**Low-profile passive prosthetic foot**

**Who needs it and why**
- Adults with a long residual limb have little room between its end and the floor. They still need a foot that cushions heel strike and gives energy back at toe-off.
- Clinics want one stock item for left and right.

**Rating**
- Wearer up to 80 kg, to ISO 10328 level P4: 2,065 N proof and 3,098 N ultimate, on heel and forefoot; two million steps at 1,230 N.
- Twist of 50 N·m about the leg's axis, with the toe direction held within 1°.

**Targets**
- Floor to top of the leg connection: 75 mm at most.
- Bare mass: 420 g at most.
- Heel gives 4 to 8 mm at 1,180 N.
- Toe tips give at least 20 mm at 1,230 N.
- One side of the forefoot can ride over a 10 mm step while the other stays down.
- Rain, sweat and salt water do no harm, and water runs out by itself.

**Must fit**
- The standard four-screw receiver, which tilts 7° each way. It needs a male pyramid 17 mm across and 11 mm high, with flanks at 15°, on a dome of 27 mm radius, 41.5 mm across and 6.5 mm high.
- Our foot shell. Its cavity takes 265 x 65 mm, and its heel bed lies 9 mm above the ball. It locks over a heel lip whose top is 17.5 mm above the ball and whose tip is 68 mm behind the leg's axis.

**Volume**
- 1,000 a year.

**Maker**
- A small prosthetics firm with CNC machining and assembly. Suppliers cover castings, forgings, composites, sheet metal, rubber and plastic moulding, printing, springs and surface finishing.

# The design

**What one step asks for**

Late stance is the hard case. The 1,230 N acts near the toe tips, about 145 mm ahead of whatever holds the forefoot, so the moment there is 1,230 N × 145 mm = 178 N·m, two million times. At the 2,065 N proof load the contact moves back as the foot bends, and I estimate 246 N·m. Heel strike puts a similar force close behind the leg's axis, where the lever is short.

Height rules the layout. The receiver's pyramid and dome take 17.5 mm of the 75 mm, which leaves 57.5 mm for everything else.

**One leaf and a soft heel**

The usual answer is a second leaf for the heel. Clamped under the leg's axis, it has about 50 mm of free length. To give 6 mm at 1,180 N, a 50 mm wide glass leaf must be about 3.4 mm thick. Then 59 N·m on 96 mm³ of section makes about 610 MPa, against the 450 MPa that good glass laminate bears for two million steps. So the heel is a block of foam, and only the forefoot is a leaf.

The leaf runs straight down from under the leg at 17°, rounds the ball at 200 mm radius and rises 2° to the toes. It touches the floor 111 mm ahead of the axis. On the axis the stack is 24.8 mm to the leaf's underside, 8.4 mm of leaf measured upright, 23.3 mm of adapter to the dome's crown and 11 mm of pyramid: 67.5 mm.

**The leaf's material and thickness**

The leaf is 8 mm thick at the clamp and 5 mm at the toes. At the front end of its seat it is 52 mm wide, so 178 N·m over 557 mm³ gives 320 MPa if the section were uniform. The woven skins carry less than their share, and I estimate 420 MPa in the outer lengthwise plies.

- **Titanium**, thinned to 5.7 mm for the same stiffness, sees 178 N·m / 283 mm³ = 630 MPa, above the 500 or so that it bears for good.
- **Carbon** at 8 mm is about 2.5 times as stiff and misses the 20 mm of toe give. Thinned to 5.9 mm it gives as much as the glass, but the estimated shear between plies in the clamp rises from 23 to 31 MPa, and the resin bears about 30.
- **A moulded phenolic such as bakelite** has only tens of MPa and would break under the wearer.

I choose S-2 glass in epoxy: 40 plies of 0.2 mm at the clamp and 25 at the toes. The core is all lengthwise tape. Woven plies at ±45° lie in both skins and tie the tape together round the holes and the slot.

A 4 mm slot splits the forefoot from the tips back to 51 mm ahead of the axis. The ball is 60 mm beyond the slot's root. A toe hinged at the root would lift there by 60 × sin 13° = 13 mm, but the leaf has to bend instead. Even if it were 5 mm thick throughout, 10 mm at the ball would strain the root by 3 × 5 × 10 / (2 × 60²) = 2.1%, or about 1,000 MPa at 50 GPa. The outline is symmetric, so one foot serves either side.

Routing the leaf from a flat slab would cut the long fibres at every curve. Instead, dry plies are filled with resin in a heated matched mould, and 1,000 a year pays for that mould. The blank comes out oversize. Its holes are made first and locate it while the outline, slot and 1 mm edge chamfers are routed.

**Holding the leaf without cutting it**

One M8 and two M6 screws clamp the leaf from below, all behind the leg's axis. The flat of the adapter ends 18.5 mm down the slope from the axis, and the M6 row is 36.5 mm behind that edge. Two 6.4 mm holes at the edge itself would take a quarter of the leaf's width and lift 420 MPa to about 550.

At proof load the screws see at most 246 N·m / 36.5 mm, or 7 kN. Tightened to 18 and 8 N·m they clamp with about 25 kN. A 4.76 mm stainless plate spreads that over the laminate.

Ahead of the flat, the adapter's base rolls up at 50 mm radius and leaves nearly 3 mm under the nose. At toe-off the leaf curves to roughly 500 mm radius and rises only 0.3 mm over that stretch, so it never meets the nose.

Two 4 mm dowels, 34 mm apart, take the twist: 50 N·m / 34 mm = 1.5 kN each, or 117 MPa in shear. Their 0.03 mm of clearance in the leaf allows about 0.1° of toe-out play.

**Two metals at the leg**

The pyramid's neck is 12.7 mm across, as the standard head leaves it. I estimate that its fillet swings through up to 420 MPa each step. Aluminium bears about 160 MPa for good, so a one-piece aluminium adapter fails there. One piece in titanium, in the same sections, adds about 66 g and brings the foot to about 440 g, over the limit. So a titanium pyramid is pressed into an aluminium adapter. Its bar must be ordered in Ti-6Al-4V, which bears about 500 MPa. Grade 2 yields near 275 MPa and must not be used.

The pyramid's square shank sits 14 mm deep in its socket with 0.02 mm of press, so it can neither rock nor turn. Shank and socket are each held to ±0.01 mm, then gauged and paired, because too tight a pair cracks the socket's corners. An M8 screw from below holds the shank down with about 19 kN. The receiver's four set screws lift it with about 4 × 10 kN × sin 15° = 10 kN.

The adapter is milled from 7075-T6 plate. Common cast alloys yield well below the 350 MPa that I estimate in the tightest socket's corners. What each step adds to that standing stress must still be worked out before release. Pockets leave 2 mm walls and a 4.3 mm floor, which keeps it near 114 g.

**The heel block**

The wedge is polyurethane foam of 0.55 g/cm³, about 30 mm high where the heel lands, so 6 mm of give squeezes it by a fifth. It is foamed in a closed mould and carries the shell's locking lip. A recess clears the plate and the screw heads, and three slots through the sole drain it and pass a key.

**Assembly and service**

The pyramid is pressed in from above, and its screw follows from below. Next come the dowels, leaf, plate and three clamp screws with threadlocker. The leaf covers the pyramid's screw, so it cannot fall out. The wedge is glued on last.

The clamp screws can be tightened through the sole. The recess is also deep enough for them to leave their threads: each needs 7.2 mm, and the M6, which have the least room, have 8.5. The leaf and wedge then come off together. Screws and dowels are bought. There is no drive or cable.

**Check against the brief**

- **Height 75 mm:** met by the bare foot, 67.5 mm; the shell's sole may add up to 7.5 mm.
- **Shell, 265 x 65 mm:** met, 241 x 58 mm. Heel height and lip are as given.
- **Mass 420 g:** to be weighed. My piece estimates add up to about 375 g, which the specification carries.
- **Proof, ultimate and two million steps:** the steps are missed so far, by my estimate; proof and ultimate are to be tested. The weakest place is the slot's root, where I estimate 35 MPa of shear at toe-off and 49 MPa with the wearer on one toe, above the 30 MPa or so that unsupported tape bears for two million steps. I rely on the weave to bridge a split there. A wearer could fall if it fails, so the leaf needs more ±45° plies round the root, until the tape stays under 30 MPa on one toe too. Their number has to be worked out, and they may cost some toe give. The leaf at the clamp, at 420 of 450 MPa, has little margin either: I must recalculate it with the new plies, and thicken it there if they raise the stress.
- **Twist and toe direction:** play takes 0.1° of the 1°; how far 50 N·m turns the toes beyond that is to be tested.
- **Heel give:** about 6 mm estimated, to be tested.
- **Toe give:** not shown yet. A hinge at the slot's root would give about 27 mm at 13°; the bending leaf's give at 1,230 N has to be calculated, and the load that it takes is to be tested.
- **10 mm step under one side:** missed under the ball, at about 1,000 MPa against 450. The slot's length and the toes' thickness have to be worked out anew; then the feel is to be tested.
- **Receiver's sizes:** met as drawn, with a pyramid of 17 x 11 mm and 15° flanks on a dome of 27 mm radius, 41.5 x 6.5 mm.
- **Receiver tilt of 7°:** to be tried. The end of a 22 mm M8 would stand up to 1.8 mm above the deck behind the dome, where a tilted receiver's rim may touch it. So that screw is 20 mm long, which puts its end 2 × cos 17° − 1.8 = 0.1 mm below the deck. Tolerances on screw and leaf can use that up, so the tilt is to be tried with the longest screw and the thinnest leaf; the 7.2 mm of thread is to be tested at 18 N·m.
- **Salt and sweat:** to be tested. The metals are anodised aluminium, titanium and stainless steel, and the one zinc-coated steel screw is shut in under the leaf.
- **Draining:** the ways out are there; what clings is to be tried. The front pocket and the wedge drain. The rear pocket alone would hold water until the toes lift more than 17°, so a 4 mm hole runs through the side wall at each of its two low front corners. The pocket's lowest point is 8.0 mm below the deck and the holes reach 8.3 mm, so it empties with the foot level. A drop of about 0.06 ml can stay over the M8's sunk end.

I have yet to put the extra plies into the model below. They hold up release, and so do the 10 mm step and the stress in the socket's corners.

design.py (build123d, millimetres) builds the pieces and their assembly, and ends with product, the parts list, where each made piece names the folder of its shop programs. Its other words: bodies: what moves as one, the first standing still; joins: how the copies of a body hold; joints: a tree, each at 0 in the pose drawn; order: each copy with the way it comes from, and how far; show: about six seconds of the product at work; stands: false if it is held, hung or bolted down; mounted: what a wall, door or bench holds; flexes: a piece that bends as the hinge; part_of: the larger machine; limbs: a latch, tab or flap that bends as part of its piece; carries: the load of its use; yearly: how many are made in a year; spec: the ratings, loads, sizes and flows of such a product; tools: tool points with their payload; tolerances: datums, sizes and fits that matter, by piece.

FILE: design.py
"""Low-profile prosthetic foot: a split-toe glass-fibre spring under an aluminium adapter, with a pyramid and a soft heel wedge."""
from math import cos, radians, sin, sqrt, tan

from build123d import *


# The pyramid's axis is z, the toes point to -y, and the ball of the spring touches the floor.
SLOPE = 17  # of the spring's rear and the adapter's base
SEAT_Z = 33.2  # where the pyramid's axis meets the top of the spring
DECK_Z = 50  # the adapter's level top

# Spring
CLAMP_T = 8
TOE_T = 5
TOE_RISE = 2  # degrees
ROCKER_R = 200  # under the ball
INSTEP_R = 150  # above the ball: the taper runs on through the stretch that toe-off bends most
REAR_W = 51
REAR_AT = 31  # centre of the round end, up the slope from the axis
FLARE = 1.6  # degrees by which each flank opens toward the ball
FLARE_Y = 3
FLARE_R = 1400
BALL_Y = -127.5  # where the flanks turn in toward the tips
TOE_R = 58
TIP_R = 5
SLOT_W = 4
SLOT_AT = -55.3  # centre of the slot's round end, down the slope from the axis
CHAMFER = 1

# Its laminate: 40 plies at the clamp and 25 at the toes. Between the skins all lie lengthwise, so that no ply lies across the shear in the clamp.
# The short ones end one by one in the taper, and the inner weaves are among them: the thin end is all tape under one weave.
LAMINATE = "S-2 glass in green-tinted epoxy"
FIBRE_SHARE, GLASS_DENSITY, RESIN_DENSITY = 0.58, 2.49, 1.2  # by volume, and g/cm3
PLY_T = 0.2  # cured
TAPE, WEAVE = "unidirectional, 0", "woven, +-45"  # degrees to the foot's axis
SKIN_PLIES = (WEAVE, TAPE, TAPE, WEAVE, TAPE, TAPE, WEAVE)  # from each face inward: the weave ties the tape at the slot's root and the holes
WEAVE_ENDS_T = 7.4  # the inner weaves end where the leaf has grown thinner than this, 20 and more ahead of the slot's root

# Adapter
ADAPTER_W = 50
TAIL_Y = 25  # centre of the round end
WALL = 2
FLOOR_T = 4.3
NOSE_AT = -34.8  # down the slope from the axis
NOSE_TOP_R = 4
NOSE_TIP_R = 3
ROLL_AT = -18.5  # where the base leaves the spring
ROLL_R = 50  # rounds the edge that the spring bends over
KNEE_Y = -10.7  # where the side walls start to fall
KNEE_R = 3
WALL_FALL = 28  # degrees
BOSS_D = 41.5
DOME_R = 27  # seat of a standard four-screw pyramid receiver
DOME_EDGE_R = 1  # blends it into the boss
CROWN_H = 6.5
RIB_Y = 33.6  # rear end of the rib that takes the clamp screws
RIB_ANGLE = 28  # of each flank to the foot's axis
RIB_LAND = 0.6  # of deck between the dome and each flank
RIB_R = 6.5
POCKET_R = 3
FLOOR_R = 2.4
RIM_R = 0.5
DRAIN_D, DRAIN_DEPTH = 4, 6  # through each side wall, to just past the lowest point of the rear pocket
DRAIN_Y, DRAIN_Z = 14, -6.3  # from the deck: the hole's underside lies 0.3 below that point

# Pyramid: standard adult male pyramid for a four-screw receiver
PYRAMID_W = 17
PYRAMID_H = 11
FLANK = 15  # degrees
PYRAMID_R = 1.5
NECK_R = 1.2  # one smooth groove from the flanks into the shank
SOCKET_W = 14  # square, so that it clocks the pyramid and takes the leg's twist
SOCKET_R = 2.05
SOCKET_DEPTH = 14  # the shank seats on its floor
SHANK_PRESS = 0.02  # across the flats
FIT_BAND = 0.01  # plus or minus, on the widths of socket and shank, and on the press of each pair: a tighter one cracks the socket's corners
SHANK_R = 2.2  # clear of the socket's corners, which retaining compound fills and seals
SHANK_LEAD = 0.5
LEAD_IN = 0.3

# Heel wedge
WEDGE_INSET = 0.5  # inside the spring's flanks
WEDGE_AT = -52  # its blunt front, down the slope from the axis
HEEL_Y = 31.8  # centre of the round back
HEEL_HEIGHT = 9
SOLE = [(70, HEEL_HEIGHT), (47, HEEL_HEIGHT), (16, 9.7), (-3, 11), (-17, 11.9), (-33, 10.4), (-50, 6.7)]  # y, z
LIP_Z = 17.5
LIP_R = 4
LIP_CORNER_Y = 47.2
LIP = [(19, 57.4), (13, 64.2), (7, 67.3), (0, 68)]  # x, y: the lip that locks into the foot shell
WEDGE_R = 0.8
LIP_EDGE_R = 0.7
RECESS_PLAY = 2  # round the backing plate
RECESS_Z, RECESS_R = 14, 3  # its level floor lies 8.5 under the M6 heads and 10.7 under the M8, and the heel's full give lifts it 6 and 7
PASSAGE_L, PASSAGE_W = 10, 8  # through the sole under each screw: passes the key, and drains
PASSAGE_DEPTH = 21  # under the spring, where it is centred on the slanted screw

# Screws, dowels and backing plate
M6, M8 = 6, 8
PITCH = {M6: 1, M8: 1.25}
TAP_DRILL = {M6: 5, M8: 6.8}
CLEAR_D = {M6: 6.4, M8: 8.4}
BUTTON_HEAD = {M6: (10.5, 3.3, 0.5, 4.2, 4, 2.1), M8: (14, 4.4, 0.7, 5.6, 5, 2.6)}  # ISO 7380: across, high, rim, flat, key, socket's depth
SCREW_LEAD = 0.6
CLAMP_SCREW_L, SIDE_SCREW_L = 20, 20  # from below, the heads; the M8 ends just under the deck, clear of a tilted receiver
REAR_SCREW_AT = 30  # M8, up the slope from the axis
SIDE_SCREW_X, SIDE_SCREW_AT = 9, 18  # two M6 end blind under the dome, as far behind the roll-up as it covers them
SIDE_THREAD, SIDE_DRILL = 8.9, 10.5
PYRAMID_SCREW_L = 12
SOCKET_FLOOR = 3.5  # between the shank and the head of the pyramid screw
COUNTERBORE_D = 14.5
SHANK_THREAD, SHANK_DRILL = 10.4, 12.3  # the hole stays below the neck
DOWEL_D, DOWEL_L, DOWEL_LEAD = 4, 10, 0.4  # two ISO 2338 pins set the spring square to the pyramid, and take 50 N m of twist at 1.5 kN each
DOWEL_X, DOWEL_AT = 17, 34  # behind the screws, where the leaf is neither bent nor sheared
DOWEL_TIGHT_D, DOWEL_SLIP_D = 3.98, 4.03  # reamed in the adapter and in the spring
DOWEL_DRILL_D = 3.8
DOWEL_DEPTH, DOWEL_DRILL = 3, 3.5  # flat-bottomed, under the floor of the rear pocket
PLATE_T = 4.76  # does not dish under the screw heads
PLATE_MARGIN = 8.5  # its edge, from the middle of each screw

# Rating: the spring grade for an 80 kg wearer
WEARER_KG = 80
PROOF_LOAD = 2065  # newtons, on the heel and on the forefoot
HEEL_GIVE = 5  # degrees about the wedge's front: 8 at the heel
TOE_BEND = 13

# Places that follow from the sizes
SEAT = Plane((0, 0, SEAT_Z), x_dir=(1, 0, 0), z_dir=(0, -sin(radians(SLOPE)), cos(radians(SLOPE))))
UNDERSIDE = SEAT.offset(-CLAMP_T)
ROCKER_Y = UNDERSIDE.origin.Y - UNDERSIDE.origin.Z / tan(radians(SLOPE)) - ROCKER_R * tan(radians(SLOPE / 2))  # where the ball touches the floor
TOE_UP = Vector(0, sin(radians(TOE_RISE)), cos(radians(TOE_RISE)))
TOE_SOLE = Plane(Vector(0, ROCKER_Y, ROCKER_R) - TOE_UP * ROCKER_R, x_dir=(1, 0, 0), z_dir=TOE_UP)
PLAN = TOE_SOLE.shift_origin((0, 0, TOE_SOLE.origin.Z + TOE_SOLE.origin.Y * tan(radians(TOE_RISE))))  # the outline is cut square to the toes
BASE = Plane((0, 0, SEAT_Z - DECK_Z), x_dir=SEAT.x_dir, z_dir=SEAT.z_dir)  # the seat, from the adapter's origin
REAR_SCREW = (0, REAR_SCREW_AT)
SIDE_SCREWS = [(hand * SIDE_SCREW_X, SIDE_SCREW_AT) for hand in (-1, 1)]
SCREWS = [*SIDE_SCREWS, REAR_SCREW]
DOWELS = [(hand * DOWEL_X, DOWEL_AT) for hand in (-1, 1)]
SHANK_W = SOCKET_W + SHANK_PRESS
HEAD_SEAT = SOCKET_DEPTH + SOCKET_FLOOR  # of the pyramid screw, below the crown
CROWN_Z = DECK_Z + CROWN_H
DOME_Z = -sqrt(DOME_R**2 - (BOSS_D / 2) ** 2)  # its centre, from the deck
CROWN_R = sqrt(DOME_R**2 - (CROWN_H - DOME_Z) ** 2)
FAR = 250  # beyond every piece


def on_slope(plane, along, above=0):
    """y and z of a point that lies so far up the slope of a plane, and so far above it."""
    point = plane.from_local_coords((0, along, above))
    return point.Y, point.Z


def slope_z(plane, y):
    """Height of a sloping plane at y."""
    return plane.origin.Z - (y - plane.origin.Y) * plane.z_dir.Y / plane.z_dir.Z


def crossing(slope, toe):
    """y and z of the line where a plane of the slope meets a plane of the toes."""
    y = (slope_z(toe, 0) - slope_z(slope, 0)) / (tan(radians(SLOPE)) + tan(radians(TOE_RISE)))
    return y, slope_z(slope, y)


def drill_point(d):
    return d / 2 / tan(radians(59))


def nearest(shapes, point):
    return shapes.sort_by_distance(point)[0]


def flank_x(y, inset=0):
    """Half the spring's width where its flanks run straight."""
    return REAR_W / 2 - inset + (FLARE_Y - y) * tan(radians(FLARE))


def spring_side():
    """The laminate from the side, in y and z: a slope, a rocker and a rising toe, thinning through the rocker."""
    toe_top, rear = TOE_SOLE.offset(TOE_T), REAR_AT + REAR_W
    ball, instep = crossing(UNDERSIDE, TOE_SOLE), crossing(SEAT, toe_top)
    with BuildSketch() as side:
        Polygon(on_slope(UNDERSIDE, rear), on_slope(SEAT, rear), instep, (-FAR, slope_z(toe_top, -FAR)), (-FAR, slope_z(TOE_SOLE, -FAR)), ball, align=None)
        fillet(nearest(side.vertices(), instep), INSTEP_R)
        fillet(nearest(side.vertices(), ball), ROCKER_R)
    return side.sketch


def spring_plan():
    """The spring from above, its rear still square: flaring flanks and two rounded tips."""
    flare = radians(FLARE)
    ball = Vector(flank_x(BALL_Y), BALL_Y)
    toe_centre = ball - Vector(cos(flare), sin(flare)) * TOE_R
    tip_x = SLOT_W / 2 + TIP_R
    tip_centre = Vector(tip_x, toe_centre.Y - sqrt((TOE_R - TIP_R) ** 2 - (tip_x - toe_centre.X) ** 2))
    tip_start = tip_centre + (tip_centre - toe_centre).normalized() * TIP_R
    with BuildSketch() as plan:
        with BuildLine():
            FilletPolyline((REAR_W / 2, FAR), (REAR_W / 2, FLARE_Y), ball, radius=FLARE_R)
            RadiusArc(ball, tip_start, TOE_R)
            RadiusArc(tip_start, (SLOT_W / 2, tip_centre.Y), TIP_R)
            mirror(about=Plane.YZ)
            Line((SLOT_W / 2, tip_centre.Y), (-SLOT_W / 2, tip_centre.Y))
            Line((-REAR_W / 2, FAR), (REAR_W / 2, FAR))
        make_face()
    return plan.sketch


def spring_leaf():
    """The laminate cut to its outline, its edges still sharp."""
    side, plan = spring_side(), spring_plan()
    with BuildPart() as leaf:
        extrude(Plane.YZ * side, amount=REAR_W, both=True)
        extrude(PLAN * plan, amount=FAR, both=True, mode=Mode.INTERSECT)
        with BuildSketch(SEAT):  # the round end and the slot are cut square to the slope
            SlotCenterPoint((0, -FAR), (0, SLOT_AT), SLOT_W)
            with Locations((0, REAR_AT)):
                Rectangle(FAR, FAR, align=(Align.CENTER, Align.MIN))
                Circle(REAR_W / 2, mode=Mode.SUBTRACT)
        extrude(amount=DECK_Z, both=True, mode=Mode.SUBTRACT)
    return leaf.part


def make_spring():
    """Split-toe leaf spring. Its origin lies on the floor, under the pyramid."""
    leaf = spring_leaf()
    with BuildPart() as spring:
        add(leaf)
        skins = spring.faces().filter_by(lambda face: abs(face.normal_at().Z) > 0.9)
        rim = [edge for edge in skins.edges() if abs((edge % 0.5).X) < 0.999 or edge.geom_type != GeomType.LINE]
        chamfer(rim, CHAMFER)
        with Locations(SEAT):
            with Locations(REAR_SCREW):
                Hole(CLEAR_D[M8] / 2)
            with Locations(SIDE_SCREWS):
                Hole(CLEAR_D[M6] / 2)
            with Locations(DOWELS):
                CounterSinkHole(DOWEL_SLIP_D / 2, DOWEL_SLIP_D / 2 + LEAD_IN, counter_sink_angle=90)
    return spring.part


def adapter_side():
    """The adapter from the side, in y and z from the deck: flat base, roll-up, nose and falling wall."""
    run = ROLL_AT - NOSE_AT
    tip = on_slope(BASE, NOSE_AT, ROLL_R - sqrt(ROLL_R**2 - run**2))
    fall, lean = tan(radians(WALL_FALL)), tan(radians(SLOPE))
    brow_z = (tip[0] + tip[1] * lean - KNEE_Y) / (lean + 1 / fall)
    brow = (KNEE_Y + brow_z / fall, brow_z)
    rear = TAIL_Y + ADAPTER_W / 2 + WALL
    with BuildSketch() as side:
        with BuildLine():
            Polyline(tip, brow, (KNEE_Y, 0), (rear, 0), (rear, slope_z(BASE, rear)), on_slope(BASE, ROLL_AT))
            RadiusArc(on_slope(BASE, ROLL_AT), tip, ROLL_R)
        make_face()
        for corner, radius in ((tip, NOSE_TIP_R), (brow, NOSE_TOP_R), ((KNEE_Y, 0), KNEE_R)):
            fillet(nearest(side.vertices(), corner), radius)
    return side.sketch


def adapter_plan(inset=0):
    """The adapter from above, running on past its nose."""
    with BuildSketch() as plan:
        with Locations((0, TAIL_Y)):
            Circle(ADAPTER_W / 2 - inset)
            Rectangle(ADAPTER_W - 2 * inset, 2 * ADAPTER_W, align=(Align.CENTER, Align.MAX))
    return plan.sketch


def front_pocket_plan():
    """Open toward the toes, between the side walls and round the boss."""
    x, reach = ADAPTER_W / 2 - WALL, BOSS_D / 2 + POCKET_R
    corner = Vector(x - POCKET_R, -sqrt(reach**2 - (x - POCKET_R) ** 2))
    on_boss = corner * (BOSS_D / 2 / reach)
    with BuildSketch() as plan:
        with BuildLine():
            Line((x, -2 * ADAPTER_W), (x, corner.Y))
            TangentArc((x, corner.Y), on_boss, tangent=(0, 1))
            mirror(about=Plane.YZ)
            ThreePointArc(on_boss, (0, -BOSS_D / 2), (-on_boss.X, on_boss.Y))
            Line((-x, -2 * ADAPTER_W), (x, -2 * ADAPTER_W))
        make_face()
    return plan.sketch


def rear_pocket_plan():
    """Inside the round tail, on both sides of the tapering rib."""
    angle, inside = radians(RIB_ANGLE), adapter_plan(WALL)

    def rib_x(y):
        return (BOSS_D / 2 + RIB_LAND - y * sin(angle)) / cos(angle)

    with BuildSketch() as rib:
        Polygon((rib_x(-FAR), -FAR), (rib_x(RIB_Y), RIB_Y), (-rib_x(RIB_Y), RIB_Y), (-rib_x(-FAR), -FAR), align=None)
        fillet(rib.vertices().group_by(Axis.Y)[-1], RIB_R)
    with BuildSketch() as plan:
        add(inside)
        add(rib.sketch, mode=Mode.SUBTRACT)
        fillet(plan.vertices().group_by(Axis.Y)[0], POCKET_R)
    return plan.sketch


def pocket(plan):
    """The room of a pocket: upright walls, and a filleted floor parallel to the base."""
    with BuildPart() as room:
        with BuildSketch():
            add(plan)
            offset(amount=-FLOOR_R)
        extrude(amount=DECK_Z, both=True)
        split(bisect_by=BASE.offset(FLOOR_T + FLOOR_R))
        offset(amount=FLOOR_R)
    return room.part


def blind_hole(d, depth, drill_d, drilled, lead_in=0, flat=False):
    """The room of a hole that is drilled up along z, then tapped or reamed."""
    point = 0 if flat else drill_point(drill_d)
    mouth = [(d / 2 + lead_in, 0), (d / 2, lead_in)] if lead_in else [(d / 2, 0)]
    with BuildPart() as room:
        with BuildSketch(Plane.XZ):
            Polygon((0, 0), *mouth, (d / 2, depth), (drill_d / 2, depth), (drill_d / 2, drilled), (0, drilled + point), align=None)
        revolve(axis=Axis.Z)
    return room.part


def make_adapter():
    """Pocketed wedge with the dome. Its origin is the middle of the dome's base, on the deck."""
    side, plan = adapter_side(), adapter_plan()
    pockets = [pocket(front_pocket_plan()), pocket(rear_pocket_plan())]
    side_thread = blind_hole(M6, SIDE_THREAD, TAP_DRILL[M6], SIDE_DRILL)
    dowel_hole = blind_hole(DOWEL_TIGHT_D, DOWEL_DEPTH, DOWEL_DRILL_D, DOWEL_DRILL, LEAD_IN, flat=True)
    with BuildPart() as adapter:
        extrude(Plane.YZ * side, amount=ADAPTER_W, both=True)
        extrude(plan, amount=DECK_Z, both=True, mode=Mode.INTERSECT)
        flanks = adapter.faces().filter_by(lambda face: abs(face.normal_at().Z) < 1e-6 and face.area > ADAPTER_W)
        fillet([edge for edge in flanks.edges() if edge.center().Z > -RIM_R or edge.center().Y < KNEE_Y and BASE.to_local_coords(edge.center()).Z > 2 * FLOOR_T], RIM_R)
        add(pockets, mode=Mode.SUBTRACT)
        fillet(adapter.edges(Select.NEW), RIM_R)
        with BuildSketch(Plane.XZ) as boss:  # with the dome
            with BuildLine():
                Polyline((CROWN_R, CROWN_H), (0, CROWN_H), (0, -CROWN_H), (BOSS_D / 2, -CROWN_H), (BOSS_D / 2, 0))
                RadiusArc((CROWN_R, CROWN_H), (BOSS_D / 2, 0), DOME_R)
            make_face()
            fillet(nearest(boss.vertices(), (BOSS_D / 2, 0)), DOME_EDGE_R)
        revolve(axis=Axis.Z)
        crown = Plane.XY.offset(CROWN_H)
        with BuildSketch(crown):
            RectangleRounded(SOCKET_W, SOCKET_W, SOCKET_R)
        extrude(amount=-SOCKET_DEPTH, mode=Mode.SUBTRACT)
        chamfer(adapter.faces().sort_by(Axis.Z)[-1].inner_wires()[0].edges(), LEAD_IN)
        with Locations(crown):
            Hole(CLEAR_D[M8] / 2)
        with BuildSketch(crown.offset(-HEAD_SEAT)):
            Circle(COUNTERBORE_D / 2)
        extrude(amount=-DECK_Z, mode=Mode.SUBTRACT)
        with Locations(BASE):
            with Locations(REAR_SCREW):
                Hole(M8 / 2)
            with Locations(SIDE_SCREWS):
                add(side_thread, mode=Mode.SUBTRACT)
            with Locations(DOWELS):
                add(dowel_hole, mode=Mode.SUBTRACT)
        with Locations([(hand * ADAPTER_W / 2, DRAIN_Y, DRAIN_Z) for hand in (-1, 1)]):
            Cylinder(DRAIN_D / 2, 2 * DRAIN_DEPTH, rotation=(0, 90, 0), mode=Mode.SUBTRACT)
    return adapter.part


def pyramid_half(z):
    """Half the pyramid's width at a height above the crown, on its flanks."""
    flank = radians(FLANK)
    return PYRAMID_W / 2 - PYRAMID_R + PYRAMID_R / cos(flank) - (PYRAMID_H - PYRAMID_R - z) * tan(flank)


def make_pyramid():
    """Solid male pyramid on a square shank that is wider than its neck, and has no shoulder. Its origin lies on the crown of the dome."""
    thread = blind_hole(M8, SHANK_THREAD, TAP_DRILL[M8], SHANK_DRILL)
    with BuildPart() as pyramid:
        for z in (0, PYRAMID_H):
            with BuildSketch(Plane.XY.offset(z)):
                Rectangle(2 * pyramid_half(z), 2 * pyramid_half(z))
        loft()
        fillet(pyramid.edges().filter_by(lambda edge: edge.center().Z > NECK_R), PYRAMID_R)
        Box(PYRAMID_W, PYRAMID_W, SOCKET_DEPTH, align=(Align.CENTER, Align.CENTER, Align.MAX))
        fillet(pyramid.faces().filter_by(Plane.XY).sort_by(Axis.Z)[1].inner_wires()[0].edges(), NECK_R)
        with BuildSketch(Plane.XY.offset(NECK_R)):  # the neck's fillet runs out in the shank's flats, just above the crown
            Rectangle(FAR, FAR)
            RectangleRounded(SHANK_W, SHANK_W, SHANK_R, mode=Mode.SUBTRACT)
        extrude(amount=-FAR, mode=Mode.SUBTRACT)
        chamfer(pyramid.edges().group_by(Axis.Z)[0], SHANK_LEAD)
        with Locations((0, 0, -SOCKET_DEPTH)):
            add(thread, mode=Mode.SUBTRACT)
    return pyramid.part


def wedge_plan():
    """The wedge from above: flanks just inside the spring's, and the lip."""
    x, front = REAR_W / 2 - WEDGE_INSET, SOLE[-1][0]
    with BuildSketch() as plan:
        with BuildLine():
            FilletPolyline((x, LIP_CORNER_Y), (x, FLARE_Y), (flank_x(front, WEDGE_INSET), front), radius=FLARE_R)
            mirror(about=Plane.YZ)
            Spline((x, LIP_CORNER_Y), *LIP, *[(-u, v) for u, v in LIP[-2::-1]], (-x, LIP_CORNER_Y))
            Line((-flank_x(front, WEDGE_INSET), front), (flank_x(front, WEDGE_INSET), front))
        make_face()
    return plan.sketch


def make_heel_wedge():
    """Foamed heel cushion. Its origin lies on the floor, under the pyramid."""
    plan, back_r = wedge_plan(), REAR_W / 2 - WEDGE_INSET
    with BuildPart() as back:  # the round back, which sweeps out into the top of the lip
        with BuildSketch(Plane.YZ) as section:
            Polygon((HEEL_Y, 0), (FAR, 0), (FAR, LIP_Z), (HEEL_Y + back_r, LIP_Z), (HEEL_Y + back_r, DECK_Z), (HEEL_Y, DECK_Z), align=None)
            fillet(nearest(section.vertices(), (HEEL_Y + back_r, LIP_Z)), LIP_R)
        revolve(axis=Axis((0, HEEL_Y, 0), (0, 0, 1)))
        with Locations((0, HEEL_Y)):
            Box(FAR, FAR, DECK_Z, align=(Align.CENTER, Align.MAX, Align.MIN))
    with BuildPart() as recess:  # over the backing plate and the screw heads
        with BuildSketch(Plane.XY.offset(RECESS_Z)):
            Polygon(*[(x, on_slope(UNDERSIDE, at, -PLATE_T)[0]) for x, at in SCREWS], align=None)
            offset(amount=PLATE_MARGIN + RECESS_PLAY)
        extrude(amount=DECK_Z, dir=(0, 0, 1))
        fillet(recess.edges().group_by(Axis.Z)[0], RECESS_R)
        with BuildSketch():
            with Locations([(x, on_slope(UNDERSIDE, at, -PASSAGE_DEPTH)[0]) for x, at in SCREWS]):
                SlotOverall(PASSAGE_L, PASSAGE_W, rotation=90)
        extrude(amount=DECK_Z)
    with BuildPart() as wedge:
        with BuildSketch(Plane.YZ):
            with BuildLine():
                Spline(*SOLE)
                Polyline(SOLE[-1], (SOLE[-1][0], DECK_Z), (SOLE[0][0], DECK_Z), SOLE[0])
            make_face()
        extrude(amount=REAR_W, both=True)
        extrude(plan, amount=DECK_Z, both=True, mode=Mode.INTERSECT)
        add(back.part, mode=Mode.INTERSECT)
        split(bisect_by=UNDERSIDE, keep=Keep.BOTTOM)
        split(bisect_by=Plane(SEAT.from_local_coords((0, WEDGE_AT)), z_dir=SEAT.y_dir))
        sole = nearest(wedge.faces(), (0, HEEL_Y, HEEL_HEIGHT))
        corners = [nearest(wedge.edges(), (side * back_r, LIP_CORNER_Y, (HEEL_HEIGHT + LIP_Z) / 2)) for side in (-1, 1)]
        seam = wedge.faces().filter_by(UNDERSIDE).edges().sort_by(Axis.Y)[1:]  # the glue's bead lies in it
        fillet(sole.edges() + corners + seam, WEDGE_R)
        fillet(nearest(wedge.edges(), (*LIP[-1], LIP_Z)), LIP_EDGE_R)
        add(recess.part, mode=Mode.SUBTRACT)
    return wedge.part


def make_backing_plate():
    """Spreads the screws' load on the laminate. Its origin lies square below the pyramid's axis on the seat"""
    with BuildPart() as plate:
        with BuildSketch():
            Polygon(*SCREWS, align=None)
            offset(amount=PLATE_MARGIN)
            with Locations(REAR_SCREW):
                Circle(CLEAR_D[M8] / 2, mode=Mode.SUBTRACT)
            with Locations(SIDE_SCREWS):
                Circle(CLEAR_D[M6] / 2, mode=Mode.SUBTRACT)
        extrude(amount=PLATE_T)
    return plate.part


def make_screw(d, length):
    """ISO 7380 button head screw."""
    across, high, rim, flat, key, socket = BUTTON_HEAD[d]
    with BuildPart() as screw:
        with BuildSketch(Plane.XZ):
            with BuildLine():
                Polyline((flat / 2, high), (0, high), (0, -length), (d / 2 - SCREW_LEAD, -length), (d / 2, SCREW_LEAD - length), (d / 2, 0), (across / 2, 0), (across / 2, rim))
                RadiusArc((flat / 2, high), (across / 2, rim), across / 2)
            make_face()
        revolve(axis=Axis.Z)
        with BuildSketch(Plane.XY.offset(high)):
            RegularPolygon(key / 2, 6, major_radius=False)
        extrude(amount=-socket, mode=Mode.SUBTRACT)
    return screw.part


def make_dowel():
    """ISO 2338 dowel pin"""
    with BuildPart() as dowel:
        Cylinder(DOWEL_D / 2, DOWEL_L, align=(Align.CENTER, Align.CENTER, Align.MIN))
        chamfer(dowel.edges().filter_by(GeomType.CIRCLE), DOWEL_LEAD)
    return dowel.part


if __name__ == "__main__":
    plate_face = UNDERSIDE.offset(-PLATE_T).location
    side_screw, dowel = make_screw(M6, SIDE_SCREW_L), make_dowel()
    assembly = Compound(children=[
        Location() * make_spring(),  # Spring-1
        Location((0, 0, DECK_Z)) * make_adapter(),  # Adapter-1
        Location((0, 0, CROWN_Z)) * make_pyramid(),  # Pyramid-1
        Location() * make_heel_wedge(),  # Heel wedge-1
        plate_face * make_backing_plate(),  # Backing plate-1
        plate_face * Location((*REAR_SCREW, 0), (180, 0, 0)) * make_screw(M8, CLAMP_SCREW_L),  # Clamp screw-1
        *[plate_face * Location((*place, 0), (180, 0, 0)) * side_screw for place in SIDE_SCREWS],  # Side screw
        *[SEAT.location * Location((*place, DOWEL_DEPTH - DOWEL_L)) * dowel for place in DOWELS],  # Dowel
        Location((0, 0, CROWN_Z - HEAD_SEAT), (180, 0, 0)) * make_screw(M8, PYRAMID_SCREW_L),  # Pyramid screw-1
    ])

UP, DOWN, UNDER_SLOPE = [0, 0, 1], [0, 0, -1], list(-SEAT.z_dir)
TOE_ROOT = [0, *on_slope(SEAT, SLOT_AT - SLOT_W / 2, -CLAMP_T / 2)]
# The foot is passive: it has no drive, cable or board.
product = {
    "name": "Low-profile prosthetic foot",
    "yearly": 1000,
    "part_of": "prosthetic leg",
    "stands": False,
    # The leg's receiver grips the pyramid and also seats on the dome, and its set screws tilt the foot 7 degrees each way;
    "mounted": ["Pyramid-1"],
    "pieces": {
        # Glass-epoxy laminate, laid up as above. On a 20 degree forefoot plate, the 1230 N of toe-off give the outer tape 420 MPa at the adapter and 370
        # in the taper, and the core 23 of shear in the clamp; for two million steps they bear 450 and 30. The proof load gives 570 and 31; once, they bear
        # 1000 and 70. The slot's root misses the two million steps so far: 35 of shear at toe-off and 49 with the wearer on one toe. The weave is relied on to bridge a split there, and more of it has to go in before release.
        # the mould takes nothing but the glass plies and their epoxy, and each leaf is weighed and proof-loaded
        "Spring": {"folder": "spring", "material": "bakelite", "laid_up_from": LAMINATE, "finish": "#c4dfb8 plastic"},
        # From rolled plate that lies level, so that the press fits stretch it in the plane of its grain, where sweat and salt do not crack it
        "Adapter": {"folder": "adapter", "material": "aluminium 7075-T6", "finish": "black anodised"},
        # Ti-6Al-4V, which does not pit in sweat or salt and needs no hardening. Each step swings the neck's fillet through 420 MPa at most, of the 500
        # that it bears for good. Grade 2 is the nearest listed titanium, and is weaker: the bar is bought in the alloy
        "Pyramid": {"folder": "pyramid", "material": "titanium grade 2", "finish": "titanium"},
        # Microcellular polyurethane of 0.55 g/cm3 with a closed skin; it gives about 6 at 1.5 times the wearer's weight
        "Heel wedge": {"folder": "heel_wedge", "material": "foam", "finish": "black rubber"},
        "Backing plate": {"folder": "backing_plate", "material": "stainless steel 316", "finish": "stainless steel"},
        # A4-80 with threadlocker, the M8 at 18 N m and the M6 at 8: 25 kN of clamp against 7 kN of prying at the proof load
        "Clamp screw": {"bought": "ISO7380 M8x20", "finish": "stainless steel"},
        "Side screw": {"bought": "ISO7380 M6x20", "finish": "stainless steel"},
        "Dowel": {"bought": "ISO2338 4x10", "finish": "stainless steel"},
        # 10.9 in zinc flake with threadlocker, at 28 N m: its 19 kN keep the shank seated against the 10 kN that the receiver lifts
        "Pyramid screw": {"bought": "ISO7380 M8x12", "finish": "zinc steel"},
    },
    "bodies": {"foot": ["Adapter-1"], "heel": ["Heel wedge-1"]},
    "joins": [
        ["Pyramid-1", "Adapter-1", "press"],  # each socket and shank is gauged, and they are paired by size
        ["Dowel-1", "Adapter-1", "press"],
        ["Dowel-2", "Adapter-1", "press"],
        ["Heel wedge-1", "Spring-1", "glue"],  # polyurethane adhesive, on sanded faces
        ["Clamp screw-1", "Adapter-1", "glue"],  # threadlocker
        ["Side screw-1", "Adapter-1", "glue"],
        ["Side screw-2", "Adapter-1", "glue"],
        ["Pyramid screw-1", "Pyramid-1", "glue"],
    ],
    "tolerances": {  # the widths of socket and shank: each flat is measured from the one across from it
        piece: {"features": [{"at": at, "place": FIT_BAND} for at in ([width / 2, 0, z], [0, width / 2, z])]}
        for piece, width, z in (("Adapter", SOCKET_W, CROWN_H - SOCKET_DEPTH / 2), ("Pyramid", SHANK_W, -SOCKET_DEPTH / 2))
    },
    # The wedge is squeezed while its top stays on the spring
    "joints": [{"name": "heel", "type": "hinge", "on": "foot", "moves": "heel", "at": [0, *on_slope(UNDERSIDE, WEDGE_AT)], "axis": [1, 0, 0], "range": [0, HEEL_GIVE], "flexes": "Heel wedge-1"}],
    # The leaf bends all along from the adapter's flat, each toe by its own load
    "limbs": [
        {"name": "left toe", "of": "Spring-1", "box": [[0, -FAR, -1], [REAR_W, TOE_ROOT[1], DECK_Z]], "at": TOE_ROOT, "axis": [-1, 0, 0], "range": [0, TOE_BEND]},
        {"name": "right toe", "of": "Spring-1", "box": [[-REAR_W, -FAR, -1], [0, TOE_ROOT[1], DECK_Z]], "at": TOE_ROOT, "axis": [-1, 0, 0], "range": [0, TOE_BEND]},
    ],
    "order": [
        {"put": ["Adapter-1"]},
        {"put": ["Pyramid-1"], "from": UP, "travel": 20},
        {"put": ["Pyramid screw-1"], "from": DOWN, "travel": 35},
        {"put": ["Dowel-1", "Dowel-2"], "from": UNDER_SLOPE, "travel": 20},
        {"put": ["Spring-1"], "from": UNDER_SLOPE, "travel": 30},
        {"put": ["Backing plate-1"], "from": UNDER_SLOPE, "travel": 30},
        {"put": ["Clamp screw-1", "Side screw-1", "Side screw-2"], "from": UNDER_SLOPE, "travel": 35},
        {"put": ["Heel wedge-1"], "from": DOWN, "travel": 45},
    ],
    "show": [
        {"move": {"heel": 0.6 * HEEL_GIVE}, "seconds": 0.9},
        {"move": {"heel": 0, "left toe": TOE_BEND, "right toe": TOE_BEND}, "seconds": 1.6},
        {"move": {"left toe": 0, "right toe": 0}, "seconds": 0.7},
        {"move": {"left toe": TOE_BEND / 2}, "seconds": 0.9},
        {"move": {"left toe": 0, "right toe": TOE_BEND / 2}, "seconds": 1},
        {"move": {"right toe": 0}, "seconds": 0.9},
    ],
    "carries": [{"on": [copy], "newtons": PROOF_LOAD, "way": UP} for copy in ("Heel wedge-1", "Spring-1")],
    "tools": [{"on": "Pyramid-1", "at": [0, 0, CROWN_Z + PYRAMID_H], "payload_kg": WEARER_KG}],
    "spec": {
        "grams": 375,
        "size": [241, 58, CROWN_Z + PYRAMID_H],
        "loads": [
            {"on": "Spring-1", "newtons": PROOF_LOAD, "way": UP, "at": [REAR_W / 4, ROCKER_Y, 0]},
            {"on": "Heel wedge-1", "newtons": PROOF_LOAD, "way": UP, "at": [0, LIP_CORNER_Y, HEEL_HEIGHT]},
        ],
    },
}
